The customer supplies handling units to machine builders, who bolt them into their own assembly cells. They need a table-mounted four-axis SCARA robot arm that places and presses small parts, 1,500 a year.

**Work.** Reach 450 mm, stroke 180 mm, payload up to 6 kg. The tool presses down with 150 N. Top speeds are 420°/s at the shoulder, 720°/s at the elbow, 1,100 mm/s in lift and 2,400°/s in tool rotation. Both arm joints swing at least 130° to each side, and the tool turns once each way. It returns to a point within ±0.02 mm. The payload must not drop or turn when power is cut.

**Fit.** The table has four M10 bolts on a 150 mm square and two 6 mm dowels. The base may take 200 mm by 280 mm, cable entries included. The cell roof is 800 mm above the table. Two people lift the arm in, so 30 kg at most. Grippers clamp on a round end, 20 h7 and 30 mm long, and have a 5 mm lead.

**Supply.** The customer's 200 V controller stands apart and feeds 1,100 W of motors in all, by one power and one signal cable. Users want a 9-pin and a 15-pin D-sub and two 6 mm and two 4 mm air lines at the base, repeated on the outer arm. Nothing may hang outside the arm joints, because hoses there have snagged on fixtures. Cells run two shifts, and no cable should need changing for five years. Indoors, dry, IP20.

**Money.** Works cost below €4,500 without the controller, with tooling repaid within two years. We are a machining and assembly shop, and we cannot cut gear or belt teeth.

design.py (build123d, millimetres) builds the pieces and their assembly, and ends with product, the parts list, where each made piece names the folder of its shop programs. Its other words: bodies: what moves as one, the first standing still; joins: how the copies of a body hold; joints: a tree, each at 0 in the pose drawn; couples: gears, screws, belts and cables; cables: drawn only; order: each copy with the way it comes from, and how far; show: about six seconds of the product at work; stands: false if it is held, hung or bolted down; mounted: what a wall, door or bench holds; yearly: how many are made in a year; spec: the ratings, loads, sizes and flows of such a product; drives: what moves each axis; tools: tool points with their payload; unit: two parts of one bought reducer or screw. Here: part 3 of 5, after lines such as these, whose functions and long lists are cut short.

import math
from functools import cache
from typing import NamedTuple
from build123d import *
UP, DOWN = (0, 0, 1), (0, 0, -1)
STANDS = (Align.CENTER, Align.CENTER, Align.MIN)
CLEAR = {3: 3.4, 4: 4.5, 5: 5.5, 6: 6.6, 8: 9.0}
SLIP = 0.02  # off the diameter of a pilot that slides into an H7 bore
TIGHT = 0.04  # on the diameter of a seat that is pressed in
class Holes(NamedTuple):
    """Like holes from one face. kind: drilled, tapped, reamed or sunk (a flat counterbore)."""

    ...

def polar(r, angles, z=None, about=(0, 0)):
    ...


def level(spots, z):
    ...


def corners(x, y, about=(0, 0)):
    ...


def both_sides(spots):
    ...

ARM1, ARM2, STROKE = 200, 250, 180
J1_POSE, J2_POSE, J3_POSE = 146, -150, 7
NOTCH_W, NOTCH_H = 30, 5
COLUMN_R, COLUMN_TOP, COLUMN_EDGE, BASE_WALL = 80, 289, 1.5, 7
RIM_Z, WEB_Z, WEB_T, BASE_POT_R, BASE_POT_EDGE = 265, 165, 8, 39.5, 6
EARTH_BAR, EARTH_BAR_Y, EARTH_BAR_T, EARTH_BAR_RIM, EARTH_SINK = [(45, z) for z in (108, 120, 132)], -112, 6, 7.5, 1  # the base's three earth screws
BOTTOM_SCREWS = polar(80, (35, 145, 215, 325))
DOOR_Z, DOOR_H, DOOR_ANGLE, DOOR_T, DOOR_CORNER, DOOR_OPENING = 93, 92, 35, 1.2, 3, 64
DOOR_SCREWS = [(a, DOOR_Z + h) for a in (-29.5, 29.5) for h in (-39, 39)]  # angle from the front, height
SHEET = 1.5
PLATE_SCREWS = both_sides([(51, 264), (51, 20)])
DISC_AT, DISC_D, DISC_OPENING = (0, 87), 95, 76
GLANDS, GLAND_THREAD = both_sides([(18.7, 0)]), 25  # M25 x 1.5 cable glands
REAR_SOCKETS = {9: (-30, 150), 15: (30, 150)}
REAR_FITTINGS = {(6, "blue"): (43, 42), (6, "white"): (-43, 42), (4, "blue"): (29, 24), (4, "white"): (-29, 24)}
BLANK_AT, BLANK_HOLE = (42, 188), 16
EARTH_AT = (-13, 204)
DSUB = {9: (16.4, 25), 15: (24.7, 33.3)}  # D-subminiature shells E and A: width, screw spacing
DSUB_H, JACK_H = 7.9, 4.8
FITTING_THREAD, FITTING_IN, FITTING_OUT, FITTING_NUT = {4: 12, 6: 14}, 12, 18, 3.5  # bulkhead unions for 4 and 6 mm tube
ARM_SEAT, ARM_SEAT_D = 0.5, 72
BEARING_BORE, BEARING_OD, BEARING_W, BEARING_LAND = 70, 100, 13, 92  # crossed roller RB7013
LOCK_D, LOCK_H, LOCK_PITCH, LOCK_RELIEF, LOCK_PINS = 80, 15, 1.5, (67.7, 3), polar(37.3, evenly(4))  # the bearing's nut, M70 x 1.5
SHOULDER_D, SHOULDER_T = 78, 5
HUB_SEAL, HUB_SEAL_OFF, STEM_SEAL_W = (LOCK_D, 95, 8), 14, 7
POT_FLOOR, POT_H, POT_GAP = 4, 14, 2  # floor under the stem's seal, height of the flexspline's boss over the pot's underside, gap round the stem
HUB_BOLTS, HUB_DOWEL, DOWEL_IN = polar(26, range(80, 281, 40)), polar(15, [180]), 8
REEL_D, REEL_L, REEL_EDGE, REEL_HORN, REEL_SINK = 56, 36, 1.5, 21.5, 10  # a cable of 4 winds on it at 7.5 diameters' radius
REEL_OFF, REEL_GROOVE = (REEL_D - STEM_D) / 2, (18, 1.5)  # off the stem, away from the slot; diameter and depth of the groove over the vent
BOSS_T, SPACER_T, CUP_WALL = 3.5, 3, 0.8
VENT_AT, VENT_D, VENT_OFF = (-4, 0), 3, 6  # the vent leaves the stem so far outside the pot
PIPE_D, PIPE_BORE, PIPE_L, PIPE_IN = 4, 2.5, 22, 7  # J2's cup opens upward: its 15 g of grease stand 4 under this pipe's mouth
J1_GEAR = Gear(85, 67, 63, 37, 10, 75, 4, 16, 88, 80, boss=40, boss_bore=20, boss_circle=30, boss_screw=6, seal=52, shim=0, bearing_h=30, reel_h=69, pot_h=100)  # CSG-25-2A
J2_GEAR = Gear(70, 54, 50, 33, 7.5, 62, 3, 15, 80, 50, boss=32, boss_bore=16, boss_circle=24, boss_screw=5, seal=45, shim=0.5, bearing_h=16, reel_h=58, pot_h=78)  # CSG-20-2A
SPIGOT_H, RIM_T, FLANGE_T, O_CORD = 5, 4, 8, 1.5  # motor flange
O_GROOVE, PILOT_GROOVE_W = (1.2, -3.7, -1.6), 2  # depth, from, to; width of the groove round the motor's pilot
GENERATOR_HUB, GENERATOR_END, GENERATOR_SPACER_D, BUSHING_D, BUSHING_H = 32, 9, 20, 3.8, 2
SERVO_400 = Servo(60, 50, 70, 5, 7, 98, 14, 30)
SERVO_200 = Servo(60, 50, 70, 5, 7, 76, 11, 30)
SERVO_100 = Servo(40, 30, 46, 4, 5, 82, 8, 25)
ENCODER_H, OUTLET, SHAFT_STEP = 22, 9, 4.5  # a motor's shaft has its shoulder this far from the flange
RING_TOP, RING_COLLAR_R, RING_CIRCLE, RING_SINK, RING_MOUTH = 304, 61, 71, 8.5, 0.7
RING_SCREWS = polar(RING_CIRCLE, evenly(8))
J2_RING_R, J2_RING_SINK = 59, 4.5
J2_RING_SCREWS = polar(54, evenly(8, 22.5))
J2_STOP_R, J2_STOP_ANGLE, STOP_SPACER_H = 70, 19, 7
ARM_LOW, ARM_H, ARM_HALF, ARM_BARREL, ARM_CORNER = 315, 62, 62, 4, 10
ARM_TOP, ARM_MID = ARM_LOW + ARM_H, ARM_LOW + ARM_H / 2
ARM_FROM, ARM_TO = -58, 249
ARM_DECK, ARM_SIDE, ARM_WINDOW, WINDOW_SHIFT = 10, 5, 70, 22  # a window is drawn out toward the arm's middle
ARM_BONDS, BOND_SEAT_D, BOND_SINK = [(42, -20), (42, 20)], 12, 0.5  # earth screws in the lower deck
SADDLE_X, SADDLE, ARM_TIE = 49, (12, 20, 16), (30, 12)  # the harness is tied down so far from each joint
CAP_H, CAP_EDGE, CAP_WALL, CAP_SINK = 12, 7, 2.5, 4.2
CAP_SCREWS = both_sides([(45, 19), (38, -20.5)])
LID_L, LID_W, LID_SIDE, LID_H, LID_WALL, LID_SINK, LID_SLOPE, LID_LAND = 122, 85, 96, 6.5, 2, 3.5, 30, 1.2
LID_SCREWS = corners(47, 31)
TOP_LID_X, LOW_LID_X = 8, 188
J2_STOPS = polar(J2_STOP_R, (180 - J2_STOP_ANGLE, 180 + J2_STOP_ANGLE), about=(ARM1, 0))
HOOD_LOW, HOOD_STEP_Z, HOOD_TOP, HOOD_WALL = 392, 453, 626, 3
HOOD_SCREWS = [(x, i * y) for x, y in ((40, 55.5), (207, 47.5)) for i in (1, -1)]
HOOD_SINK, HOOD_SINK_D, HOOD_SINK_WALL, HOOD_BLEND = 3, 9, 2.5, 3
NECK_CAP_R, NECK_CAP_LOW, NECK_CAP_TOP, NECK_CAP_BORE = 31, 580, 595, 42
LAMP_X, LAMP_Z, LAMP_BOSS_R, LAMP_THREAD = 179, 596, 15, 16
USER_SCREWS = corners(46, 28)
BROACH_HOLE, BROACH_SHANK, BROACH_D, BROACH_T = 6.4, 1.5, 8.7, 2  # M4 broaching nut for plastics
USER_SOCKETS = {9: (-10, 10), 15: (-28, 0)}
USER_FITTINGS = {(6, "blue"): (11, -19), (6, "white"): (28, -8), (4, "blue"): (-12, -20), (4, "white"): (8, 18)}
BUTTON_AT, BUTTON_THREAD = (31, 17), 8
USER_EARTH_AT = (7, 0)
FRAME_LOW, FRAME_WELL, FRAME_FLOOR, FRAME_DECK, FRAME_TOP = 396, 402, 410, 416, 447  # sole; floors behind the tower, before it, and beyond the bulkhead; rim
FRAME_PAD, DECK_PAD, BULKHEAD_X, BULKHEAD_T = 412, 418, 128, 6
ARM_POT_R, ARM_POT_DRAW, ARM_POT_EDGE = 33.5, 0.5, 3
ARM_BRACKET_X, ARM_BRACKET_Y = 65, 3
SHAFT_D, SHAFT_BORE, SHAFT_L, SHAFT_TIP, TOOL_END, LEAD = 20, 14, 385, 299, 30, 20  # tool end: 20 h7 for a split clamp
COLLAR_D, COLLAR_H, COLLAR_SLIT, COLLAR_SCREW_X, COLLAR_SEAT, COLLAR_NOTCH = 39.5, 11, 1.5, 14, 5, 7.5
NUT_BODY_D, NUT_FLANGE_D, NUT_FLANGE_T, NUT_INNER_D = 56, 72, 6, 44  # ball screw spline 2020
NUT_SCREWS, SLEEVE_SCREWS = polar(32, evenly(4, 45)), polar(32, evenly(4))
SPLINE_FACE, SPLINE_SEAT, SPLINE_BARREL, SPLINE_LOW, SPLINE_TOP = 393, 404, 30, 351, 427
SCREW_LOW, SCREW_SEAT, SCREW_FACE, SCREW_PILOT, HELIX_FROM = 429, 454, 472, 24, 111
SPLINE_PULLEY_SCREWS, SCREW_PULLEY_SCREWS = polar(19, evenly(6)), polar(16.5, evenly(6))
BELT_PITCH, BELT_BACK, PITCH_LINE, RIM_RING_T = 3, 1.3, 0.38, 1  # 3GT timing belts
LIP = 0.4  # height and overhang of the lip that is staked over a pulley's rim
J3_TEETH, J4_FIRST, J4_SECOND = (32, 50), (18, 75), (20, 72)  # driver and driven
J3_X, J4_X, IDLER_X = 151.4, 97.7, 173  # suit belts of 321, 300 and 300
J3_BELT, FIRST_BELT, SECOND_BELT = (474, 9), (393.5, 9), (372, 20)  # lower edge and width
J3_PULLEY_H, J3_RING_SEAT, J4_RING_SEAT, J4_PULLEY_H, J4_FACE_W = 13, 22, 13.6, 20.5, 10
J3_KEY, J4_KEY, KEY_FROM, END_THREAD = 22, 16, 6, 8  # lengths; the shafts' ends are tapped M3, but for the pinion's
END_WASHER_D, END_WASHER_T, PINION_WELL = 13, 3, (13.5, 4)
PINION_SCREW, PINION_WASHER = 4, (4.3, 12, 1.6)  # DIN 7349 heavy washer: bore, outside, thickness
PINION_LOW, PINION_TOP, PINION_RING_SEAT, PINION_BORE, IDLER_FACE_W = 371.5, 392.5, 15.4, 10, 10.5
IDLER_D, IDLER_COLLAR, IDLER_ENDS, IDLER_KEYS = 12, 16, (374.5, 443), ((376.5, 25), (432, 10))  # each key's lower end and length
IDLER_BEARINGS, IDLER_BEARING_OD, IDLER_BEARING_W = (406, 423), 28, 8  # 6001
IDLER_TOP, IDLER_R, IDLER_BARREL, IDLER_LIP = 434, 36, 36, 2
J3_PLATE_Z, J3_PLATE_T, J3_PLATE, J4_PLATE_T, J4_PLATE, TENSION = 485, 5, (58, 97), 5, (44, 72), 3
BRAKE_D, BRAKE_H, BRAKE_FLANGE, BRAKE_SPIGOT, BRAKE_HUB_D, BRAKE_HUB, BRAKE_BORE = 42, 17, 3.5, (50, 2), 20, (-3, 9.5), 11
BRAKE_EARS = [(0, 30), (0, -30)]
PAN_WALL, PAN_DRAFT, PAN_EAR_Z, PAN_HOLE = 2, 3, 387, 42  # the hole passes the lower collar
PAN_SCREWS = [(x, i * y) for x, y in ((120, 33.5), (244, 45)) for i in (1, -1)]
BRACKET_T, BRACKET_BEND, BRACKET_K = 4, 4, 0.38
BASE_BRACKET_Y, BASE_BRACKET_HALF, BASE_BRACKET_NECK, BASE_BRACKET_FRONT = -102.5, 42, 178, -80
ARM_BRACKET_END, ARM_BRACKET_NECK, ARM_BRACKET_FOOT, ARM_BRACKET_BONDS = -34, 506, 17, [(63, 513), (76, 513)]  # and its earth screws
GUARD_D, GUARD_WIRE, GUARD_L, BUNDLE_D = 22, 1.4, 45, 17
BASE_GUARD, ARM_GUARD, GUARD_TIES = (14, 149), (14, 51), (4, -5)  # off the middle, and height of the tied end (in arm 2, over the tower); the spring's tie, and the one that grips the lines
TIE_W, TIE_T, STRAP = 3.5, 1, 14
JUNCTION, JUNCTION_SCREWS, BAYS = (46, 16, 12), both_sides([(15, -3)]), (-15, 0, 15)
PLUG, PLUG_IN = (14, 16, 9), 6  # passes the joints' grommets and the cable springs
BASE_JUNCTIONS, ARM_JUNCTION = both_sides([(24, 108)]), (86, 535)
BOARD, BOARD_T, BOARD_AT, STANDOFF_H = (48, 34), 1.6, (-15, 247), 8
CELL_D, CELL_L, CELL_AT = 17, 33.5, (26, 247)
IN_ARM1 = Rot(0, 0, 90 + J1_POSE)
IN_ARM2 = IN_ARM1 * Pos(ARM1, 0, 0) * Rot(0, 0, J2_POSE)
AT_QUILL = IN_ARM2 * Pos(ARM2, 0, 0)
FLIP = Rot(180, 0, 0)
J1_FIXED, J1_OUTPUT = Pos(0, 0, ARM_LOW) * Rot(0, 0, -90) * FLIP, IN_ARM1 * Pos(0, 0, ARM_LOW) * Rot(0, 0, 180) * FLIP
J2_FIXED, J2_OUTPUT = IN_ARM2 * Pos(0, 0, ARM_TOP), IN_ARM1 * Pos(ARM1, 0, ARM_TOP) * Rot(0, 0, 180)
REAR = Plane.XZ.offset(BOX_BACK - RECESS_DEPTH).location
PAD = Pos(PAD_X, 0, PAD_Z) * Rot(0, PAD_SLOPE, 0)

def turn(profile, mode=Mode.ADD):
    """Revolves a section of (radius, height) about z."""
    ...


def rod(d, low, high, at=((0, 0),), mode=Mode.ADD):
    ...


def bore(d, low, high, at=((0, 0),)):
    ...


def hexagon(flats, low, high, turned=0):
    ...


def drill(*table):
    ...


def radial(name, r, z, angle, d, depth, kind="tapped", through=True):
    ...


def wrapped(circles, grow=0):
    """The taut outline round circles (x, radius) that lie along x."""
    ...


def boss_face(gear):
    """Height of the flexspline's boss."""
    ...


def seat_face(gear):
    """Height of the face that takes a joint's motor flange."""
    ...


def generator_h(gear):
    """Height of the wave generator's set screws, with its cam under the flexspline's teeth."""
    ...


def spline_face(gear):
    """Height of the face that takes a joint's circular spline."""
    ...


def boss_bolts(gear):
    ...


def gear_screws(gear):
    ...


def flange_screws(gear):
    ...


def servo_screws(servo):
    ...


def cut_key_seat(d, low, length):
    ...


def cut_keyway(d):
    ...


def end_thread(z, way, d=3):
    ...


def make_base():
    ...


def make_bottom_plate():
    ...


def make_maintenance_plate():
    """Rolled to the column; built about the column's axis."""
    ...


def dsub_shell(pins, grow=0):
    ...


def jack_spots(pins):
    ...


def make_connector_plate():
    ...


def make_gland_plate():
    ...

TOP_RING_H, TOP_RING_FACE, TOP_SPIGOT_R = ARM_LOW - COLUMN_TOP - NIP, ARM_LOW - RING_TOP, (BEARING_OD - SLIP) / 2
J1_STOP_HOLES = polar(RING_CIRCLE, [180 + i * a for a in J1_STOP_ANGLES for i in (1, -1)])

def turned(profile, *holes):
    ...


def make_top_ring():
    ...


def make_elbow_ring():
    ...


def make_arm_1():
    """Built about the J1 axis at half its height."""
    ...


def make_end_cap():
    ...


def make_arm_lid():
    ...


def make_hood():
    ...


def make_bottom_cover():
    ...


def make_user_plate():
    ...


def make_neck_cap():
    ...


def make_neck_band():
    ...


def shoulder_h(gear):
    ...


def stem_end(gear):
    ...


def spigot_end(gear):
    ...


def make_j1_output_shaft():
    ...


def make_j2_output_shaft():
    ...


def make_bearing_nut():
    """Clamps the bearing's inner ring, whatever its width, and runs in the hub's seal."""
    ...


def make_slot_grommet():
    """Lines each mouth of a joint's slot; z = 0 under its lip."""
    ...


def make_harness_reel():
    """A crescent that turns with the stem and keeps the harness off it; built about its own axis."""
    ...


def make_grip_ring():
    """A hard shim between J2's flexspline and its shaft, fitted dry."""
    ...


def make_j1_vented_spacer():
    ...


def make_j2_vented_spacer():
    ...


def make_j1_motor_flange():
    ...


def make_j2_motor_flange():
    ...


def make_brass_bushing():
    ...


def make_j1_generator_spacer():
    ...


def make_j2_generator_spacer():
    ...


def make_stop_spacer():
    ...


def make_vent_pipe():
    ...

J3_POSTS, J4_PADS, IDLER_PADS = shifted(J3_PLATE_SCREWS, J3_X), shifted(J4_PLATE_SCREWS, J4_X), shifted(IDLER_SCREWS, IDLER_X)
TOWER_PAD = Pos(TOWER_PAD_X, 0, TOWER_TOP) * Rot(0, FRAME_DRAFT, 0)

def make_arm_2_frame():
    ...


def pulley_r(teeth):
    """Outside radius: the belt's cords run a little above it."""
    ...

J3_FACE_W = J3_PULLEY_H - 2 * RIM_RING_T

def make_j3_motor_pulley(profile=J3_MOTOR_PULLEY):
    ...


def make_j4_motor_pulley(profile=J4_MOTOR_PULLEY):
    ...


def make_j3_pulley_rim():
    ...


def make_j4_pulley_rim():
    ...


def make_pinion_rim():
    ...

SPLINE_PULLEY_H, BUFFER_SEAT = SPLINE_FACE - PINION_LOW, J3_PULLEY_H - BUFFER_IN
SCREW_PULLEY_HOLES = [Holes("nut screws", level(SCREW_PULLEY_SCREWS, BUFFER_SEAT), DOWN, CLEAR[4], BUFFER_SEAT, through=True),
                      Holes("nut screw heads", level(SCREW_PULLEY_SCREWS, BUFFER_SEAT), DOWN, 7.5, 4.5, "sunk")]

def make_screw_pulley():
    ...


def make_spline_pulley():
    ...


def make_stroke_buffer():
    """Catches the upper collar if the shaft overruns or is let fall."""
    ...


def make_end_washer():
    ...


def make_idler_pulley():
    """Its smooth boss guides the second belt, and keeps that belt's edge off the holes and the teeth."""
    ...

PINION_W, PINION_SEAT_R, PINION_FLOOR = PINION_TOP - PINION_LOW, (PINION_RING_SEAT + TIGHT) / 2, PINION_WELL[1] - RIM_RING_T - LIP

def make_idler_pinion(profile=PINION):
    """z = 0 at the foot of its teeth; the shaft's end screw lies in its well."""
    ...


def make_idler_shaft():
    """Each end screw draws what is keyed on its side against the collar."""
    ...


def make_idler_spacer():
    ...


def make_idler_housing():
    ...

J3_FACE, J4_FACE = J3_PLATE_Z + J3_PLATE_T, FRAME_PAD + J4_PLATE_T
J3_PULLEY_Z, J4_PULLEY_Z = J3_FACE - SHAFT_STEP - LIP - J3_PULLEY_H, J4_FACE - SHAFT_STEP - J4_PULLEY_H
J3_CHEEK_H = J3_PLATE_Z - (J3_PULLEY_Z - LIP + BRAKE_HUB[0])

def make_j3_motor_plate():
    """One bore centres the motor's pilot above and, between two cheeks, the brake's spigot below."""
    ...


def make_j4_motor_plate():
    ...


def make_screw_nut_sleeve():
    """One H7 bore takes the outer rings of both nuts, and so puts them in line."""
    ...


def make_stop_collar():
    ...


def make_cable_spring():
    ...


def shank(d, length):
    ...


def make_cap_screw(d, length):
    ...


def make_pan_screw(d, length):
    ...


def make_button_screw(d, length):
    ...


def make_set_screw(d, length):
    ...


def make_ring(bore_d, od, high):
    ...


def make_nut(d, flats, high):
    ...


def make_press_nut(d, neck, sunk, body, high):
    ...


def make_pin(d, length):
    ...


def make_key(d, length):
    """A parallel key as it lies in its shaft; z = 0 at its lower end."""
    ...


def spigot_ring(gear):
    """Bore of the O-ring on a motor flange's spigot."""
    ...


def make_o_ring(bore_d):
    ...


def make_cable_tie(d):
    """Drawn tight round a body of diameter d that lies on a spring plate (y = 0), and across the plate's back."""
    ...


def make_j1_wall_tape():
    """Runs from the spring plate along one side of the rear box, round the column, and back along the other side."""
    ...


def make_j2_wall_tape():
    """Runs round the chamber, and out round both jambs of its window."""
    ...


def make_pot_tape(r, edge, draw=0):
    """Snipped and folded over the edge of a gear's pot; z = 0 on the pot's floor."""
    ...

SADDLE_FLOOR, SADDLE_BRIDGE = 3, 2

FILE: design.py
def make_tie_saddle():
    """A screw-on tie mount; the tie passes under its top, over the screw's head."""
    with BuildPart() as saddle:
        Box(*SADDLE, align=STANDS)
        fillet(saddle.edges().filter_by(Axis.Y).group_by(Axis.Z)[-1], 2)
        with Locations((0, 0, SADDLE[2] - SADDLE_BRIDGE - TIE_T - 0.5)):
            Box(TIE_W + 1, SADDLE[1], TIE_T + 0.5, align=STANDS, mode=Mode.SUBTRACT)
        bore(8.6, SADDLE_FLOOR, SADDLE[2])
        bore(CLEAR[4], 0, SADDLE_FLOOR)
    return saddle.part


def make_saddle_tie():
    """Drawn tight round the harness's two layers; z = 0 under the saddle."""
    (wide, high), low = ARM_TIE, SADDLE[2] - SADDLE_BRIDGE
    with BuildPart() as tie:
        with BuildSketch(Plane.YZ):
            with Locations((0, low + high / 2)):
                RectangleRounded(wide + 2 * TIE_T, high + 2 * TIE_T, 3 + TIE_T)
                RectangleRounded(wide, high, 3, mode=Mode.SUBTRACT)
        extrude(amount=TIE_W / 2, both=True)
        with Locations((0, wide / 2 + TIE_T + 1.5, low + high / 2)):
            Box(5, 3, 5)
    return tie.part


# ================================================================ bought: bearings, seals, gears, motors, brakes
def make_roller_ring(outer):
    r, mid = (BEARING_BORE + BEARING_OD) / 4 + (0.03 if outer else -0.03), BEARING_W / 2
    seat = (BEARING_OD if outer else BEARING_BORE) / 2
    return turned([(seat, 0, 0.6), (r, 0), (r, mid - 3), (r + 3, mid), (r, mid + 3), (r, BEARING_W), (seat, BEARING_W, 0.6)])


def make_ball_ring(outer):
    r, mid, seat = 8.6 if outer else 8.55, IDLER_BEARING_W / 2, (IDLER_BEARING_OD if outer else IDLER_D) / 2
    return turned([(seat, 0), (r, 0), (r, mid - 1), (r - 0.7, mid), (r, mid + 1), (r, IDLER_BEARING_W), (seat, IDLER_BEARING_W)])


def make_oil_seal(shaft, od, wide):
    """Rubber-cased, with its lip and spring on the open side."""
    r = shaft / 2
    return turned([(r + 0.8, 0), (od / 2, 0, 0.5), (od / 2, wide, 0.5), (od / 2 - 1.8, wide), (od / 2 - 1.8, 2), (r + 2.6, 2), (r + 2.6, wide - 1), (r + 0.8, wide - 1), (r, wide - 2), (r, wide - 3)])


def make_flexspline(gear):
    r, end = gear.cup / 2, gear.length - 1
    hole, boss = gear.boss_bore / 2, gear.boss / 2 + 2
    return turned([(hole, 0, 0.3), (r, 0, 0.6), (r, end), (r - CUP_WALL, end), (r - CUP_WALL, 1), (boss, 1), (boss, BOSS_T), (hole, BOSS_T)],
                  Holes("bolts", level(boss_bolts(gear), 0), UP, CLEAR[gear.boss_screw], BOSS_T, through=True))


def make_circular_spline(gear):
    r, pilot = gear.cup / 2 + 0.05, (gear.pilot - SLIP) / 2
    return turned([(r, -3), (pilot, -3, 0.4), (pilot, 0), (gear.od / 2, 0), (gear.od / 2, gear.flange, 0.3), (r, gear.flange)],
                  Holes("bolts", level(gear_screws(gear), 0), UP, CLEAR[gear.screw], gear.flange, through=True))


def make_wave_generator(gear):
    """Cam, thin ball bearing and hub; z = 0 at the set screws."""
    r, hub = gear.cup / 2 - CUP_WALL - 0.05, GENERATOR_HUB / 2
    return turned([(SERVO_400.shaft / 2, -11, 0.5), (r - 6, -11), (r - 6, -10), (r - 1.5, -10), (r - 1.5, -11), (r, -11, 0.3), (r, -3), (r - 1.5, -3), (r - 1.5, -4), (r - 6, -4),
                   (r - 6, -3), (hub, -3), (hub, GENERATOR_END, 0.5), (SERVO_400.shaft / 2, GENERATOR_END, 0.5)],
                  *(radial("set screw", hub, 0, a, 5, hub - 6) for a in (0, 90)))


def outlet_heights(servo):
    """Where the power and the encoder plug stand on a motor's +x side."""
    return ENCODER_H + 9 - servo.length, ENCODER_H / 2 - servo.length


def make_servo_case(servo):
    """z = 0 on the flange's face, the shaft toward +z."""
    back, half = ENCODER_H - servo.length, servo.square / 2
    with BuildPart() as case:
        with BuildSketch():
            Rectangle(servo.square, servo.square)
            Circle(servo.circle / 2 + 5, mode=Mode.INTERSECT)
        extrude(amount=back)
        with BuildSketch(Plane.XY.offset(-servo.flange)):
            with Locations(*corners(half + 2, half + 2)):
                RectangleRounded(servo.square / 3 + 7, servo.square / 3 + 7, 3.5)
        extrude(amount=back, mode=Mode.SUBTRACT)
        rod(servo.pilot - SLIP, 0, 3)
        with Locations((half, 0, outlet_heights(servo)[0])):
            Box(2 * OUTLET, 16, 12)
        bore(servo.shaft + 3.06, back, 3)
        bore(0.5 * servo.square + 1, back + 12, -12)
        bore(CLEAR[servo.screw], -servo.flange, 0, servo_screws(servo))
    return case.part


def make_servo_rotor(servo, key=0):
    """With a key's length, the shaft has its seat and a tapped end; without, a flat."""
    back, r, core = ENCODER_H - servo.length, servo.shaft / 2, servo.square / 4
    with BuildPart() as rotor:
        turn([(0, back + 1), (r + 1.5, back + 1), (r + 1.5, back + 12.1), (core, back + 12.1), (core, -12.1), (r + 1.5, -12.1), (r + 1.5, SHAFT_STEP), (r, SHAFT_STEP),
              (r, servo.reach, 0.5), (0, servo.reach)])
        if key:
            cut_key_seat(servo.shaft, KEY_FROM, key)
            drill(end_thread(servo.reach, DOWN))
        else:
            with Locations((r + 1, 0, KEY_FROM)):
                Box(4, servo.shaft, servo.reach, align=STANDS, mode=Mode.SUBTRACT)
    return rotor.part


def make_servo_encoder(servo):
    r, back = servo.square / 2 - servo.screw, ENCODER_H - servo.length
    with BuildPart() as encoder:
        turn([(0, -servo.length), (r, -servo.length, 2), (r, back), (0, back)])
        with Locations((servo.square / 2, 0, outlet_heights(servo)[1])):
            Box(2 * OUTLET, 14, 12)
    return encoder.part


def make_brake_body():
    """z = 0 on the face that is screwed down; the spigot lies under it."""
    with BuildPart() as brake:
        turn([(0, -BRAKE_SPIGOT[1]), ((BRAKE_SPIGOT[0] - SLIP) / 2, -BRAKE_SPIGOT[1], 0.3), ((BRAKE_SPIGOT[0] - SLIP) / 2, -0.2), (BRAKE_D / 2, -0.2), (BRAKE_D / 2, BRAKE_H, 0.5), (0, BRAKE_H)])
        with BuildSketch():
            SlotCenterToCenter(2 * BRAKE_EARS[0][1], 9, rotation=90)
        extrude(amount=BRAKE_FLANGE)
        bore(BRAKE_HUB_D + 1, -BRAKE_SPIGOT[1], BRAKE_H)
        bore(BRAKE_D - 6, 3, 6.2)
        bore(CLEAR[4], 0, BRAKE_FLANGE, BRAKE_EARS)
    return brake.part


def make_brake_hub():
    """The keyed hub with its friction disc."""
    r, disc, hole, (low, high) = BRAKE_HUB_D / 2, BRAKE_D / 2 - 3.5, BRAKE_BORE / 2, BRAKE_HUB
    with BuildPart() as hub:
        turn([(hole, low, 0.3), (8.3, low), (8.3, low + 1.5), (r, low + 1.5), (r, 3.1), (disc, 3.1), (disc, 6.1), (r, 6.1), (r, high, 0.3), (hole, high, 0.3)])
        cut_keyway(BRAKE_BORE)
    return hub.part


def make_belt(teeth, xs, wide):
    circles = sorted((x, pulley_r(n)) for n, x in zip(teeth, xs))
    with BuildPart() as belt:
        extrude(wrapped(circles, BELT_BACK) - wrapped(circles), amount=wide, dir=UP)
    return belt.part


# ================================================================ bought: ball screw spline
def make_spline_shaft():
    """Hollow, with a helical ball groove across four straight ones, which all run out at the top, where the nuts go on; z = 0 at the tool end."""
    r, start = SHAFT_D / 2, TOOL_END + COLLAR_H + 4
    turns = math.ceil((SHAFT_L - HELIX_FROM) / LEAD)
    with BuildPart() as groove:
        with BuildSketch(Plane.XZ):
            with Locations((r + 0.6, 0)):
                Circle(1.8)
        sweep(path=Helix(LEAD, LEAD, r + 0.6, mode=Mode.PRIVATE), is_frenet=True)
    with BuildPart() as shaft:
        turn([(SHAFT_BORE / 2, 0, 0.5), (r, 0, 0.5), (r, SHAFT_L, 0.5), (SHAFT_BORE / 2, SHAFT_L, 0.5)])
        bore(3, start, SHAFT_L, polar(r + 0.7, (70, 110, 250, 290)))
        for k in range(turns):
            add(Pos(0, 0, HELIX_FROM + k * LEAD) * Rot(0, 0, 45) * groove.part, mode=Mode.SUBTRACT)
        # The tool's flat and its conical seat
        with Locations((r, 0, TOOL_END / 2)):
            Box(2, SHAFT_D, 10, mode=Mode.SUBTRACT)
        with Locations(Plane((0, -r, TOOL_END / 2), z_dir=(0, 1, 0)).location):
            Cone(2, 0, 2, align=STANDS, mode=Mode.SUBTRACT)
    return shaft.part

def nut_race(low, high, grow):
    """Two ball rows between a nut and its outer ring."""
    r = NUT_INNER_D / 2 + grow
    return [(r, low), (r, low + 3), (r + 2, low + 5), (r, low + 7), (r, high - 7), (r + 2, high - 5), (r, high - 3), (r, high)]


NUT_RING_H = 28


def make_nut_ring():
    """The flanged outer ring of either nut; z = 0 on the flange's seat, the body toward +z."""
    body, top = (NUT_BODY_D - SLIP) / 2, NUT_RING_H - NUT_FLANGE_T
    return turned([*nut_race(-NUT_FLANGE_T, top, 0.05), (body, top, 0.7), (body, 0), (NUT_FLANGE_D / 2, 0), (NUT_FLANGE_D / 2, -NUT_FLANGE_T, 0.3)],
                  Holes("screws", level(NUT_SCREWS, 0), DOWN, CLEAR[4], NUT_FLANGE_T, through=True))


SPLINE_NUT_HOLES = Holes("pulley", level(SPLINE_PULLEY_SCREWS, SPLINE_FACE - SPLINE_SEAT), UP, 4, 10, "tapped")
SCREW_NUT_HOLES = Holes("pulley", level(SCREW_PULLEY_SCREWS, SCREW_SEAT - SCREW_FACE), UP, 4, 9, "tapped")


def make_spline_nut():
    r, face, low, top = SHAFT_D / 2 + 0.03, SPLINE_FACE - SPLINE_SEAT, SPLINE_LOW - SPLINE_SEAT, SPLINE_TOP - SPLINE_SEAT
    return turned([(r, low), (SPLINE_BARREL / 2, low, 0.5), (SPLINE_BARREL / 2, face), (NUT_INNER_D / 2, face), *nut_race(-NUT_FLANGE_T, NUT_RING_H - NUT_FLANGE_T, 0)[1:-1],
                   (NUT_INNER_D / 2, top, 0.5), (r, top)], SPLINE_NUT_HOLES)


def make_screw_nut():
    r, face, end = SHAFT_D / 2 + 0.03, SCREW_SEAT - SCREW_FACE, SCREW_SEAT - SCREW_LOW
    return turned([(r, face - 2), (SCREW_PILOT / 2, face - 2, 0.3), (SCREW_PILOT / 2, face), (NUT_INNER_D / 2, face, 0.3), *nut_race(-NUT_FLANGE_T, NUT_RING_H - NUT_FLANGE_T, 0)[1:-1],
                   (NUT_INNER_D / 2, end, 2), (r, end)], SCREW_NUT_HOLES)


# ================================================================ bought: panel parts; z = 0 on the panel's inner face
DSUB_BACK, DSUB_FRONT = 11, SHEET + JACK_H - 0.1


def make_dsub_socket(pins):
    with BuildPart() as socket:
        with BuildSketch():
            RectangleRounded(DSUB[pins][1] + 6, 12.5, 1)
        extrude(amount=-3)
        extrude(dsub_shell(pins), amount=DSUB_FRONT, dir=UP)
        extrude(dsub_shell(pins, 1), amount=DSUB_BACK, dir=DOWN)
        extrude(dsub_shell(pins, -0.5), amount=DSUB_FRONT, dir=UP, mode=Mode.SUBTRACT)
        extrude(dsub_shell(pins, -0.2), amount=2, dir=DOWN, mode=Mode.SUBTRACT)
        bore(3, -3, 0, jack_spots(pins))
    return socket.part


def make_dsub_insert(pins):
    with BuildPart() as insert:
        extrude(dsub_shell(pins, -0.5), amount=DSUB_FRONT, dir=UP)
        extrude(dsub_shell(pins, -0.2), amount=2, dir=DOWN)
        rows = ((pins + 1) // 2, 1.4), (pins // 2, -1.4)
        bore(1.2, 2, DSUB_FRONT, [((k - (count - 1) / 2) * 2.77, y) for count, y in rows for k in range(count)])
    return insert.part


def make_jack_screw():
    with BuildPart() as screw:
        hexagon(4.75, 0, JACK_H, 30)
        rod(3, -5, 0)
        bore(3, 1, JACK_H)
    return screw.part


PLUG_H = {9: 30, 15: 36}


def plug_outlet(pins):
    """Middle of the slanted corner where the cable leaves a plug's hood."""
    return DSUB[pins][1] / 2 + 14, PLUG_H[pins] - 7


def make_dsub_plug(pins, shell=0):
    """A metal hood with its cable outlet at 45 degrees; z = 0 on its mating face, or on the rim of a free plug's shell."""
    half, high, (x, z) = DSUB[pins][1] / 2 + 4, PLUG_H[pins], plug_outlet(pins)
    with BuildPart() as plug:
        with BuildSketch(Plane.XZ) as side:
            Polygon((-half, shell), (half, shell), (half, max(z - 24, shell + 2)), (x + 7, z - 7), (x - 7, high), (-half, high), align=None)
        extrude(amount=7.5, both=True)
        chamfer(plug.faces().filter_by(Plane.XZ).edges(), 0.8)
        # A sunk panel and a screw on each half, the seam between the halves up to the cable's clamp, and two catches over it
        with BuildSketch(Plane.XZ) as panel:
            offset(side.sketch, -2.5)
        with BuildSketch(Plane.XZ) as seam:
            add(side.sketch)
            offset(side.sketch, -0.3, mode=Mode.SUBTRACT)
            with Locations((x, z)):
                Circle(4, mode=Mode.SUBTRACT)
        extrude(seam.sketch, amount=0.15, both=True, mode=Mode.SUBTRACT)
        for way in (1, -1):
            extrude(Pos(0, 7.5 * way, 0) * panel.sketch, amount=0.4, both=True, mode=Mode.SUBTRACT)
            with Locations(Plane((x - 7, 7.5 * way, z - 7), z_dir=(0, -way, 0)).location):
                Cylinder(2.6, 1.5, align=STANDS, mode=Mode.SUBTRACT)
                Sphere(2.2, align=STANDS)
        bore(3.2, 0, high, jack_spots(pins))
        with Locations(*((-half, 0, h) for h in (0.3 * high + shell / 2, 0.72 * high))):
            Box(1, 5, 8, mode=Mode.SUBTRACT)
        if shell:
            extrude(dsub_shell(pins), amount=shell, dir=UP)
            extrude(dsub_shell(pins, -0.5), amount=shell, dir=UP, mode=Mode.SUBTRACT)
    return plug.part


def make_thumb_screw():
    return turned([*shank(3, PLUG_H[15] + 3.5), (2.2, 0), (2.2, 7, 0.8), (0, 7)])


def collet(tube):
    """The release ring's sleeve, caught in its union."""
    r = tube / 2 + 1.5
    return [(r, 0), (r, -3), (r + 0.8, -3), (r + 0.8, -4)]


def make_fitting(tube):
    thread = FITTING_THREAD[tube]
    bare = [(thread / 2 - deep, z + up) for z in range(math.ceil(SHEET + FITTING_NUT), FITTING_OUT - 1) for deep, up in ((0, 0.2), (0.5, 0.5), (0, 0.8))]
    with BuildPart() as fitting:
        hexagon(thread + 2, -5, 0, 30)
        turn([(0, -FITTING_IN), (thread / 2 - 1, -FITTING_IN, 0.5), (thread / 2 - 1, -5), (thread / 2, -5), *bare, (thread / 2, FITTING_OUT, 0.7), (0, FITTING_OUT)])
        turn([(0, FITTING_OUT), *((r + 0.03, FITTING_OUT + z) for r, z in collet(tube)), (0, FITTING_OUT - 4)], Mode.SUBTRACT)
        bore(tube, -FITTING_IN, FITTING_OUT)
    return fitting.part


def make_release_ring(tube):
    r = tube / 2
    return turned([(r, -4), *reversed(collet(tube)[1:]), (r + 1.5, 3), (r + 3, 3), (r + 3, 5.5, 0.6), (r, 5.5, 0.4)])


GLAND_IN, GLAND_OUT, POWER_D, SIGNAL_D = 10, 37, 15, 10


def make_gland(cable):
    """Body and dome nut; z = 0 on the panel's outer face."""
    with BuildPart() as gland:
        turn([(0, -GLAND_IN), (GLAND_THREAD / 2, -GLAND_IN, 0.7), (GLAND_THREAD / 2, 0), (14, 0), (14, 10), (16, 10), (16, 29), (14.8, 33), (12.5, 35.8), (10, GLAND_OUT), (0, GLAND_OUT)])
        hexagon(31.5, 0, 5)
        hexagon(32, 11, 25)
        bore(cable, -GLAND_IN, GLAND_OUT)
    return gland.part


def make_blanking_plug():
    r = BLANK_HOLE / 2
    return turned([(0, -3), (r - 0.5, -3), (r + 0.6, -1), (r + 0.6, 0), (r, 0), (r, SHEET), (10.5, SHEET), (10.5, SHEET + 1.5), (8.5, SHEET + 3), (0, SHEET + 3.5)])


LAMP_BEZEL, LAMP_STEM, LENS_FOOT = 13, 13, [(11, 0), (11, -2), (12, -2), (12, -3), (0, -3)]


def make_lamp_body():
    r = LAMP_THREAD / 2
    return turned([(0, -LAMP_STEM), (r, -LAMP_STEM, 0.5), (r, 0), (14.5, 0), (14.5, 4), (13.5, 4), (13.5, LAMP_BEZEL, 0.5), *((r, LAMP_BEZEL + z) for r, z in LENS_FOOT)])


def make_lamp_lens():
    with BuildPart() as lens:
        rod(24, 0, 12)
        fillet(lens.edges().sort_by(Axis.Z)[-1], 9)
        turn([(0, 0), *LENS_FOOT])
    return lens.part


def make_button():
    r = BUTTON_THREAD / 2
    return turned([(0, -14), (5.5, -14), (5.5, 0), (r, 0), (r, 5), (2.8, 5), (2.8, 9, 0.8), (0, 9)])


BARB, BARB_AT = (5, 2, 0.6), (0, -PLUG_IN / 2, PLUG[2] / 2)  # the latch's catch, from the middle of a bay's mouth


def make_harness_socket():
    """Three keyed bays that open toward +y; z = 0 on the plate."""
    with BuildPart() as socket:
        Box(*JUNCTION, align=STANDS)
        with Locations(*((x, JUNCTION[1] / 2, JUNCTION[2] / 2) for x in BAYS)):
            Box(PLUG[0], 2 * PLUG_IN, PLUG[2], mode=Mode.SUBTRACT)
            with Locations(BARB_AT):
                Box(*BARB[:2], JUNCTION[2], align=STANDS, mode=Mode.SUBTRACT)
        bore(3, 0, 7, JUNCTION_SCREWS)
    return socket.part


def make_harness_plug():
    """As it sits in the middle bay, with its latch toward the hand."""
    with BuildPart() as plug:
        with Locations((0, JUNCTION[1] / 2 - PLUG_IN + PLUG[1] / 2, JUNCTION[2] / 2)):
            Box(*PLUG)
            with Locations((0, PLUG_IN / 2 + 1, PLUG[2] / 2)):
                Box(5, PLUG[1] - PLUG_IN - 2, 1.5, align=STANDS)
        with Locations(Pos(0, JUNCTION[1] / 2, JUNCTION[2] / 2) * Pos(*BARB_AT)):
            Box(*BARB, align=STANDS)
    return plug.part


def make_cell():
    return turned([(0, -CELL_L / 2), (CELL_D / 2, -CELL_L / 2, 1), (CELL_D / 2, CELL_L / 2, 1), (0, CELL_L / 2)])


# ================================================================ places
def onto(frame, spots, z, shape, turned=Location()):
    return [frame * Pos(x, y, z) * turned * shape for x, y in spots]


def pointing(r, angle, z=0):
    """A place whose z points away from the axis."""
    return Rot(0, 0, angle) * Pos(r, 0, z) * Rot(0, 90, 0)


WORLD, LEFT = Location(), Rot(0, 0, 90)
OUTPUTS, SEATS = ((J1_OUTPUT, J1_GEAR), (J2_OUTPUT, J2_GEAR)), ((J1_FIXED, J1_GEAR), (J2_FIXED, J2_GEAR))
J1_MOTOR, J2_MOTOR = (seat * Pos(0, 0, seat_face(gear) + FLANGE_T) * FLIP for seat, gear in SEATS)
GENERATORS = [seat * Pos(0, 0, generator_h(gear)) for seat, gear in SEATS]
REELS = [joint * Pos(-REEL_OFF, 0, gear.reel_h) for joint, gear in OUTPUTS]
CAPS = [IN_ARM1 * Pos(x, 0, ARM_MID) * Rot(0, 0, a) * Plane.YZ.location for x, a in ((ARM_FROM, 180), (ARM_TO, 0))]
LIDS = [IN_ARM1 * Pos(TOP_LID_X, 0, ARM_TOP), IN_ARM1 * Pos(LOW_LID_X, 0, ARM_LOW) * FLIP]
AT_J3, AT_J4, AT_IDLER = (IN_ARM2 * Pos(x, 0, 0) for x in (J3_X, J4_X, IDLER_X))
J3_ROTOR, J4_ROTOR = AT_J3 * Pos(0, 0, J3_FACE) * FLIP, AT_J4 * Pos(0, 0, J4_FACE) * FLIP
J3_MOTOR, J4_MOTOR = J3_ROTOR * LEFT, J4_ROTOR * LEFT
J3_PULLEY, J4_PULLEY = AT_J3 * Pos(0, 0, J3_PULLEY_Z), AT_J4 * Pos(0, 0, J4_PULLEY_Z)
J3_BRAKE, J4_BRAKE = AT_J3 * Pos(0, 0, J3_PLATE_Z - J3_CHEEK_H) * FLIP, AT_IDLER * Pos(0, 0, IDLER_TOP)
BRAKES = (J3_BRAKE, J4_BRAKE)
SHAFT_ENDS = [*(brake * Pos(0, 0, BRAKE_HUB[1]) for brake in BRAKES), J4_PULLEY * Pos(0, 0, -LIP) * FLIP]
PINION_END = AT_IDLER * Pos(0, 0, PINION_LOW + PINION_FLOOR) * FLIP
SCREW_RING = AT_QUILL * Pos(0, 0, SCREW_SEAT) * FLIP
SHAFT = AT_QUILL * Pos(0, 0, SHAFT_TIP - J3_POSE) * Rot(0, 0, 40)
COLLARS = [SHAFT * Pos(0, 0, z) * Rot(0, 0, 30) for z in (TOOL_END, SHAFT_L - COLLAR_H)]
USER, DISC = IN_ARM2 * PAD, REAR * Pos(*DISC_AT, SHEET)
SOCKETS = {pins: [REAR * Pos(*REAR_SOCKETS[pins]), USER * Pos(*USER_SOCKETS[pins]) * LEFT] for pins in DSUB}
FITTINGS = {kind: [REAR * Pos(*REAR_FITTINGS[kind]), USER * Pos(*USER_FITTINGS[kind])] for kind in REAR_FITTINGS}
TUBE_PORTS = {tube: FITTINGS[tube, "blue"] + FITTINGS[tube, "white"] for tube in FITTING_THREAD}
TOOL_PLUG, HAND_PLUG = SOCKETS[15][1] * Pos(0, 0, SHEET + JACK_H), AT_QUILL * Pos(14, -16, 209) * Rot(0, -45, 0)
EARTH, LAMP, BUTTON = REAR * Pos(*EARTH_AT) * FLIP, IN_ARM2 * Pos(LAMP_X, 0, LAMP_Z), USER * Pos(*BUTTON_AT)
WEB_FRONT = BASE_BRACKET_Y + BRACKET_T
WEB_BACK = Plane.XZ.offset(-WEB_FRONT).location
ON_BOARD = WEB_BACK * Pos(*BOARD_AT, STANDOFF_H)
BEHIND_TOWER = IN_ARM2 * TOWER_PAD * Plane.YZ.location
GUARDS = [*(Pos(x, WEB_FRONT, z) for x, z in both_sides([BASE_GUARD])), *(BEHIND_TOWER * Pos(-y, z, -BRACKET_T) * Rot(-90, 0, 0) * Rot(0, 180, 0) for y, z in both_sides([ARM_GUARD]))]
JUNCTIONS = [*(Pos(x, WEB_FRONT, z) * Rot(-90, 0, 0) for x, z in BASE_JUNCTIONS), IN_ARM2 * Pos(ARM_JUNCTION[0], ARM_BRACKET_Y, ARM_JUNCTION[1]) * Rot(90, 0, 0)]
PLUGS = [junction * Pos(x, 0, 0) for junction in JUNCTIONS for x in BAYS]
SADDLES = [IN_ARM1 * Pos(SADDLE_X, 0, ARM_LOW + ARM_DECK), IN_ARM1 * Pos(ARM1 - SADDLE_X, 0, ARM_TOP - ARM_DECK) * FLIP]
GROMMETS = [joint * end for joint, gear in OUTPUTS for end in (Pos(0, 0, shoulder_h(gear) + SHOULDER_T), Pos(0, 0, -ARM_DECK) * FLIP)]
STUDS = [EARTH, USER * Pos(*USER_EARTH_AT) * FLIP]
BONDS = [*(Pos(x, EARTH_BAR_Y, z) * Rot(90, 0, 0) for x, z in EARTH_BAR), *(IN_ARM1 * Pos(x, y, ARM_LOW + ARM_DECK - BOND_SINK) for x, y in ARM_BONDS),
         *(IN_ARM2 * Pos(x, ARM_BRACKET_Y, z) * Rot(90, 0, 0) for x, z in ARM_BRACKET_BONDS)]
WASHER_T, LUG_T, SPRING_WASHER_T = {4: 0.8, 8: 1.6}, 0.8, 0.5

if __name__ == "__main__":
    cap, pan, grub = make_cap_screw, make_pan_screw, make_set_screw
    bearing_nut, grommet, reel, end_washer, end_screw = make_bearing_nut(), make_slot_grommet(), make_harness_reel(), make_end_washer(), make_button_screw(3, 8)
    inner_ring, outer_ring, hub_seal = make_roller_ring(False), make_roller_ring(True), make_oil_seal(*HUB_SEAL)
    case_400, rotor_400, encoder_400 = make_servo_case(SERVO_400), make_servo_rotor(SERVO_400), make_servo_encoder(SERVO_400)
    end_cap, lid, collar, nut_ring, bushing, dowel = make_end_cap(), make_arm_lid(), make_stop_collar(), make_nut_ring(), make_brass_bushing(), make_pin(5, 14)
    brake, brake_hub, j3_rim, j4_rim = make_brake_body(), make_brake_hub(), make_j3_pulley_rim(), make_j4_pulley_rim()
    washer, big_washer, jack, stud = make_ring(4.3, 9, WASHER_T[4]), make_ring(8.4, 16, WASHER_T[8]), make_jack_screw(), turned([(0, 0), (2, 0), (2, 12, 0.48), (0, 12)])
    guard, guard_tie, bundle_tie, saddle, saddle_tie = make_cable_spring(), make_cable_tie(GUARD_D), make_cable_tie(BUNDLE_D), make_tie_saddle(), make_saddle_tie()
    harness_socket, harness_plug = make_harness_socket(), make_harness_plug()
    pilot_ring, lug, spring_washer = make_o_ring(SERVO_400.pilot), make_ring(4.3, 10, LUG_T), make_ring(4.3, 9, SPRING_WASHER_T)
    socket, insert = ({pins: make(pins) for pins in DSUB} for make in (make_dsub_socket, make_dsub_insert))
    fitting, release = ({tube: make(tube) for tube in FITTING_THREAD} for make in (make_fitting, make_release_ring))
    assembly = Compound(children=[
        make_base(),  # Base-1
        Pos(0, 0, NOTCH_H - SHEET) * make_bottom_plate(),  # Bottom plate-1
        *onto(WORLD, BOTTOM_SCREWS, NOTCH_H - SHEET, pan(4, 8), FLIP),  # Bottom plate screw
        Pos(0, 0, DOOR_Z) * make_maintenance_plate(),  # Maintenance plate-1
        *[pointing(COLUMN_R + DOOR_T, 90 + a, z) * pan(4, 6) for a, z in DOOR_SCREWS],  # Maintenance plate screw
        J1_FIXED * make_top_ring(),  # Top ring-1
        *onto(J1_FIXED, RING_SCREWS, TOP_RING_FACE + RING_SINK, cap(8, 20), FLIP),  # Top ring screw
        *onto(J1_FIXED, J1_STOP_HOLES[-2:], TOP_RING_FACE, cap(10, 10), FLIP),  # J1 stop bolt
        J1_OUTPUT * Pos(-RING_CIRCLE, 0, 0) * cap(10, 10),  # J1 stop bolt-3

        J1_OUTPUT * make_j1_output_shaft(),  # J1 output shaft-1
        J2_OUTPUT * make_j2_output_shaft(),  # J2 output shaft-1
        *[joint * Pos(0, 0, gear.bearing_h - LOCK_H) * bearing_nut for joint, gear in OUTPUTS],  # Bearing nut
        *[joint * Pos(*HUB_DOWEL[0], DOWEL_IN - ARM_SEAT) * FLIP * dowel for joint, _ in OUTPUTS],  # Hub dowel
        *[ring for joint, _ in OUTPUTS for ring in onto(joint, HUB_BOLTS, -ARM_DECK, big_washer, FLIP)],  # Hub washer
        *[bolt for joint, _ in OUTPUTS for bolt in onto(joint, HUB_BOLTS, -ARM_DECK - WASHER_T[8], cap(8, 25), FLIP)],  # Hub bolt
        *[joint * Pos(0, 0, gear.bearing_h) * inner_ring for joint, gear in OUTPUTS],  # Roller bearing inner
        *[seat * Pos(0, 0, gear.bearing_h) * outer_ring for seat, gear in SEATS],  # Roller bearing outer
        *[seat * Pos(0, 0, gear.bearing_h - HUB_SEAL_OFF) * hub_seal for seat, gear in SEATS],  # Hub seal
        J1_FIXED * Pos(0, 0, J1_GEAR.pot_h + POT_FLOOR) * make_oil_seal(J1_GEAR.boss, J1_GEAR.seal, STEM_SEAL_W),  # J1 stem seal-1
        J2_FIXED * Pos(0, 0, J2_GEAR.pot_h + POT_FLOOR) * make_oil_seal(J2_GEAR.boss, J2_GEAR.seal, STEM_SEAL_W),  # J2 stem seal-1
        *[place * grommet for place in GROMMETS],  # Slot grommet
        *[place * reel for place in REELS],  # Harness reel
        *[place * pointing(REEL_D / 2 - REEL_SINK, 180) * cap(4, 20) for place in REELS],  # Reel screw
        make_j1_wall_tape(),  # J1 wall tape-1
        IN_ARM2 * make_j2_wall_tape(),  # J2 wall tape-1
        J1_FIXED * Pos(0, 0, J1_GEAR.pot_h) * make_pot_tape(BASE_POT_R, BASE_POT_EDGE),  # J1 pot tape-1
        J2_FIXED * Pos(0, 0, J2_GEAR.pot_h) * make_pot_tape(ARM_POT_R, ARM_POT_EDGE, ARM_POT_DRAW),  # J2 pot tape-1
        J2_OUTPUT * Pos(0, 0, stem_end(J2_GEAR)) * make_grip_ring(),  # Grip ring-1
        J2_OUTPUT * Pos(*VENT_AT, spigot_end(J2_GEAR) - PIPE_IN) * make_vent_pipe(),  # Vent pipe-1
        J1_OUTPUT * Pos(0, 0, boss_face(J1_GEAR) + BOSS_T) * make_j1_vented_spacer(),  # J1 vented spacer-1
        J2_OUTPUT * Pos(0, 0, boss_face(J2_GEAR) + BOSS_T) * make_j2_vented_spacer(),  # J2 vented spacer-1
        *onto(J1_OUTPUT, boss_bolts(J1_GEAR), boss_face(J1_GEAR) + BOSS_T + SPACER_T, cap(J1_GEAR.boss_screw, 16)),  # J1 flexspline bolt
        *onto(J2_OUTPUT, boss_bolts(J2_GEAR), boss_face(J2_GEAR) + BOSS_T + SPACER_T, cap(J2_GEAR.boss_screw, 15)),  # J2 flexspline bolt
        J1_OUTPUT * Pos(0, 0, boss_face(J1_GEAR)) * make_flexspline(J1_GEAR),  # J1 flexspline-1
        J2_OUTPUT * Pos(0, 0, boss_face(J2_GEAR)) * make_flexspline(J2_GEAR),  # J2 flexspline-1
        J1_FIXED * Pos(0, 0, spline_face(J1_GEAR)) * make_circular_spline(J1_GEAR),  # J1 circular spline-1
        J2_FIXED * Pos(0, 0, spline_face(J2_GEAR)) * make_circular_spline(J2_GEAR),  # J2 circular spline-1
        *onto(J1_FIXED, gear_screws(J1_GEAR), boss_face(J1_GEAR) + J1_GEAR.length, cap(J1_GEAR.screw, J1_GEAR.screw_length)),  # J1 gear screw
        *onto(J2_FIXED, gear_screws(J2_GEAR), boss_face(J2_GEAR) + J2_GEAR.length, cap(J2_GEAR.screw, J2_GEAR.screw_length)),  # J2 gear screw
        GENERATORS[0] * make_wave_generator(J1_GEAR),  # J1 wave generator-1
        GENERATORS[1] * make_wave_generator(J2_GEAR),  # J2 wave generator-1
        GENERATORS[0] * Pos(0, 0, GENERATOR_END) * make_j1_generator_spacer(),  # J1 generator spacer-1
        GENERATORS[1] * Pos(0, 0, GENERATOR_END) * make_j2_generator_spacer(),  # J2 generator spacer-1
        *[hub * pointing(SERVO_400.shaft / 2, 90) * bushing for hub in GENERATORS],  # Brass bushing
        *[hub * pointing(SERVO_400.shaft / 2 + out + 8, a) * grub(5, 8) for hub in GENERATORS for a, out in ((0, -1), (90, BUSHING_H))],  # Generator set screw
        J1_FIXED * Pos(0, 0, seat_face(J1_GEAR)) * make_j1_motor_flange(),  # J1 motor flange-1
        J2_FIXED * Pos(0, 0, seat_face(J2_GEAR)) * make_j2_motor_flange(),  # J2 motor flange-1
        J1_FIXED * Pos(0, 0, seat_face(J1_GEAR) + sum(O_GROOVE[1:]) / 2) * make_o_ring(spigot_ring(J1_GEAR)),  # J1 O-ring-1
        J2_FIXED * Pos(0, 0, seat_face(J2_GEAR) + sum(O_GROOVE[1:]) / 2) * make_o_ring(spigot_ring(J2_GEAR)),  # J2 O-ring-1
        *[screw for seat, gear in SEATS for screw in onto(seat, flange_screws(gear), seat_face(gear) + RIM_T, cap(4, 10))],  # Motor flange screw
        *[motor * Pos(0, 0, O_GROOVE[0] / 2) * pilot_ring for motor in (J1_MOTOR, J2_MOTOR)],  # Motor O-ring
        *[motor * case_400 for motor in (J1_MOTOR, J2_MOTOR)],  # 400 W motor
        *[motor * rotor_400 for motor in (J1_MOTOR, J2_MOTOR)],  # 400 W rotor
        *[motor * encoder_400 for motor in (J1_MOTOR, J2_MOTOR)],  # 400 W encoder
        *[screw for motor in (J1_MOTOR, J2_MOTOR) for screw in onto(motor, servo_screws(SERVO_400), -SERVO_400.flange, cap(5, 15), FLIP)],  # 400 W motor screw

        IN_ARM1 * Pos(0, 0, ARM_MID) * make_arm_1(),  # Arm 1-1
        *[end * end_cap for end in CAPS],  # End cap
        *[screw for end in CAPS for screw in onto(end, CAP_SCREWS, CAP_H - CAP_SINK, cap(4, 16))],  # End cap screw
        *[deck * lid for deck in LIDS],  # Arm lid
        *[screw for deck in LIDS for screw in onto(deck, LID_SCREWS, LID_H - LID_SINK, cap(3, 8))],  # Arm lid screw
        *onto(IN_ARM1, J2_STOPS, ARM_TOP, big_washer),  # J2 stop washer
        *onto(IN_ARM1, J2_STOPS, ARM_TOP + WASHER_T[8], cap(8, 10)),  # J2 stop bolt
        *[place * saddle for place in SADDLES],  # Tie saddle
        *[place * Pos(0, 0, SADDLE_FLOOR) * pan(4, 10) for place in SADDLES],  # Tie saddle screw
        *[place * saddle_tie for place in SADDLES],  # Saddle tie

        IN_ARM2 * make_arm_2_frame(),  # Arm 2 frame-1
        J2_FIXED * make_elbow_ring(),  # Elbow ring-1
        *onto(J2_FIXED, J2_RING_SCREWS, 1 + J2_RING_SINK, cap(4, 20), FLIP),  # Elbow ring screw
        IN_ARM2 * Pos(J2_STOP_R, 0, FRAME_LOW - STOP_SPACER_H) * make_stop_spacer(),  # Stop spacer-1
        IN_ARM2 * Pos(J2_STOP_R, 0, FRAME_LOW - STOP_SPACER_H) * FLIP * cap(8, 20),  # Arm 2 stop bolt-1

        SHAFT * make_spline_shaft(),  # Spline shaft-1
        *[place * collar for place in COLLARS],  # Stop collar
        *[place * Pos(COLLAR_SCREW_X, COLLAR_SEAT, COLLAR_H / 2) * Rot(-90, 0, 0) * cap(4, 14) for place in COLLARS],  # Collar screw
        AT_QUILL * Pos(0, 0, SPLINE_SEAT) * make_spline_nut(),  # Spline nut-1
        SCREW_RING * make_screw_nut(),  # Screw nut-1
        AT_QUILL * Pos(0, 0, SPLINE_SEAT) * nut_ring,  # Nut outer ring-1
        SCREW_RING * Rot(0, 0, 45) * nut_ring,  # Nut outer ring-2
        *onto(AT_QUILL, NUT_SCREWS, SPLINE_SEAT - NUT_FLANGE_T, cap(4, 16), FLIP),  # Spline ring screw
        *onto(AT_QUILL, SLEEVE_SCREWS, SCREW_SEAT + NUT_FLANGE_T, cap(4, 50)),  # Screw ring screw
        AT_QUILL * Pos(0, 0, DECK_PAD) * make_screw_nut_sleeve(),  # Screw nut sleeve-1
        AT_QUILL * Pos(0, 0, PINION_LOW) * make_spline_pulley(),  # Spline pulley-1
        AT_QUILL * Pos(0, 0, SCREW_FACE) * make_screw_pulley(),  # Screw pulley-1
        *onto(AT_QUILL, SPLINE_PULLEY_SCREWS, PINION_LOW, cap(4, 30), FLIP),  # Spline pulley screw
        *onto(AT_QUILL, SCREW_PULLEY_SCREWS, SCREW_FACE + BUFFER_SEAT - SCREW_PULLEY_HOLES[1].depth, cap(4, 14)),  # Screw pulley screw
        AT_QUILL * Pos(0, 0, SCREW_FACE + BUFFER_SEAT) * make_stroke_buffer(),  # Stroke buffer-1

        AT_J3 * Pos(0, 0, J3_PLATE_Z) * make_j3_motor_plate(),  # J3 motor plate-1
        J3_MOTOR * make_servo_case(SERVO_200),  # J3 motor-1
        J3_ROTOR * make_servo_rotor(SERVO_200, J3_KEY),  # J3 rotor-1

        J3_MOTOR * make_servo_encoder(SERVO_200),  # J3 encoder-1
        *onto(J3_MOTOR, servo_screws(SERVO_200), -SERVO_200.flange, cap(5, 15), FLIP),  # J3 motor screw
        J3_ROTOR * Pos(0, 0, KEY_FROM) * make_key(SERVO_200.shaft, J3_KEY),  # J3 key-1
        J3_PULLEY * make_j3_motor_pulley(),  # J3 motor pulley-1
        *[J3_PULLEY * Pos(0, 0, z) * j3_rim for z in (0, RIM_RING_T + J3_FACE_W)],  # J3 pulley rim
        IN_ARM2 * Pos(0, 0, J3_BELT[0]) * make_belt(J3_TEETH, (J3_X, ARM2), J3_BELT[1]),  # J3 belt-1
        *[place * brake for place in BRAKES],  # Brake
        *[place * brake_hub for place in BRAKES],  # Brake hub
        *[screw for place in BRAKES for screw in onto(place, BRAKE_EARS, BRAKE_FLANGE, cap(4, 10))],  # Brake screw
        *[place * end_washer for place in SHAFT_ENDS],  # End washer
        *[place * Pos(0, 0, END_WASHER_T) * end_screw for place in SHAFT_ENDS],  # End screw

        AT_J4 * Pos(0, 0, FRAME_PAD) * make_j4_motor_plate(),  # J4 motor plate-1
        J4_MOTOR * make_servo_case(SERVO_100),  # J4 motor-1
        J4_ROTOR * make_servo_rotor(SERVO_100, J4_KEY),  # J4 rotor-1
        J4_MOTOR * make_servo_encoder(SERVO_100),  # J4 encoder-1
        *onto(J4_MOTOR, servo_screws(SERVO_100), -SERVO_100.flange, cap(4, 10), FLIP),  # J4 motor screw
        J4_ROTOR * Pos(0, 0, KEY_FROM) * make_key(SERVO_100.shaft, J4_KEY),  # J4 key-1
        J4_PULLEY * make_j4_motor_pulley(),  # J4 motor pulley-1
        *[J4_PULLEY * Pos(0, 0, z) * j4_rim for z in (0, RIM_RING_T + J4_FACE_W)],  # J4 pulley rim
        IN_ARM2 * Pos(0, 0, FIRST_BELT[0]) * make_belt(J4_FIRST, (J4_X, IDLER_X), FIRST_BELT[1]),  # J4 first belt-1
        IN_ARM2 * Pos(0, 0, SECOND_BELT[0]) * make_belt(J4_SECOND, (IDLER_X, ARM2), SECOND_BELT[1]),  # J4 second belt-1
        AT_IDLER * Pos(0, 0, DECK_PAD) * make_idler_housing(),  # Idler housing-1
        AT_IDLER * Pos(0, 0, IDLER_ENDS[0]) * make_idler_shaft(),  # Idler shaft-1
        AT_IDLER * Pos(0, 0, IDLER_KEYS[0][0]) * make_key(PINION_BORE, IDLER_KEYS[0][1]),  # Idler key-1
        AT_IDLER * Pos(0, 0, IDLER_KEYS[1][0]) * make_key(BRAKE_BORE, IDLER_KEYS[1][1]),  # J4 brake key-1
        AT_IDLER * Pos(0, 0, PINION_LOW) * make_idler_pinion(),  # Idler pinion-1
        AT_IDLER * Pos(0, 0, PINION_LOW - RIM_RING_T) * make_pinion_rim(),  # Pinion rim-1
        PINION_END * make_ring(*PINION_WASHER),  # Pinion washer-1
        PINION_END * Pos(0, 0, PINION_WASHER[2]) * make_button_screw(PINION_SCREW, 12),  # Pinion screw-1
        AT_IDLER * Pos(0, 0, PINION_TOP) * make_idler_pulley(),  # Idler pulley-1
        *[AT_IDLER * Pos(0, 0, z) * make_ball_ring(False) for z in IDLER_BEARINGS],  # Idler bearing inner
        *[AT_IDLER * Pos(0, 0, z) * make_ball_ring(True) for z in IDLER_BEARINGS],  # Idler bearing outer
        AT_IDLER * Pos(0, 0, IDLER_BEARINGS[0] + IDLER_BEARING_W) * make_idler_spacer(),  # Idler spacer-1
        AT_IDLER * Pos(0, 0, IDLER_BEARINGS[1] + IDLER_BEARING_W) * make_ring(22, 27.5, 1),  # Wave washer-1
        *onto(IN_ARM2, J3_POSTS, J3_FACE, washer),  # Tension washer
        *onto(IN_ARM2, J4_PADS, J4_FACE, washer),  # Tension washer
        *onto(IN_ARM2, IDLER_PADS, IDLER_TOP, washer),  # Tension washer
        *onto(IN_ARM2, J3_POSTS, J3_FACE + WASHER_T[4], cap(4, 12)),  # Tension screw
        *onto(IN_ARM2, J4_PADS, J4_FACE + WASHER_T[4], cap(4, 12)),  # Tension screw
        *onto(IN_ARM2, IDLER_PADS, IDLER_TOP + WASHER_T[4], cap(4, 25)),  # Idler screw

        IN_ARM2 * make_hood(),  # Hood-1
        *onto(IN_ARM2, HOOD_SCREWS, HOOD_STEP_Z - HOOD_SINK, pan(4, 10)),  # Hood screw
        AT_QUILL * Pos(0, 0, NECK_CAP_LOW) * make_neck_cap(),  # Neck cap-1
        AT_QUILL * Pos(0, 0, NECK_CAP_LOW) * make_neck_band(),  # Neck band-1
        IN_ARM2 * make_bottom_cover(),  # Bottom cover-1
        *onto(IN_ARM2, PAN_SCREWS, PAN_EAR_Z, pan(4, 16), FLIP),  # Bottom cover screw
        USER * make_user_plate(),  # User plate-1
        *onto(USER, USER_SCREWS, SHEET, pan(4, 8)),  # User plate screw
        *onto(USER, USER_SCREWS, -HOOD_WALL, make_press_nut(4, BROACH_HOLE + TIGHT, BROACH_SHANK, BROACH_D, BROACH_T), FLIP),  # User plate nut
        LAMP * make_lamp_body(),  # Lamp-1
        LAMP * Pos(0, 0, LAMP_BEZEL) * make_lamp_lens(),  # Lamp lens-1
        LAMP * Pos(0, 0, -HOOD_WALL) * FLIP * make_nut(LAMP_THREAD, 19, 4),  # Lamp nut-1
        BUTTON * make_button(),  # Brake release button-1
        BUTTON * Pos(0, 0, SHEET) * make_nut(BUTTON_THREAD, 10, 2.5),  # Button nut-1

        REAR * make_connector_plate(),  # Connector plate-1
        *onto(REAR, PLATE_SCREWS, SHEET, pan(4, 8)),  # Connector plate screw
        DISC * make_gland_plate(),  # Gland plate-1
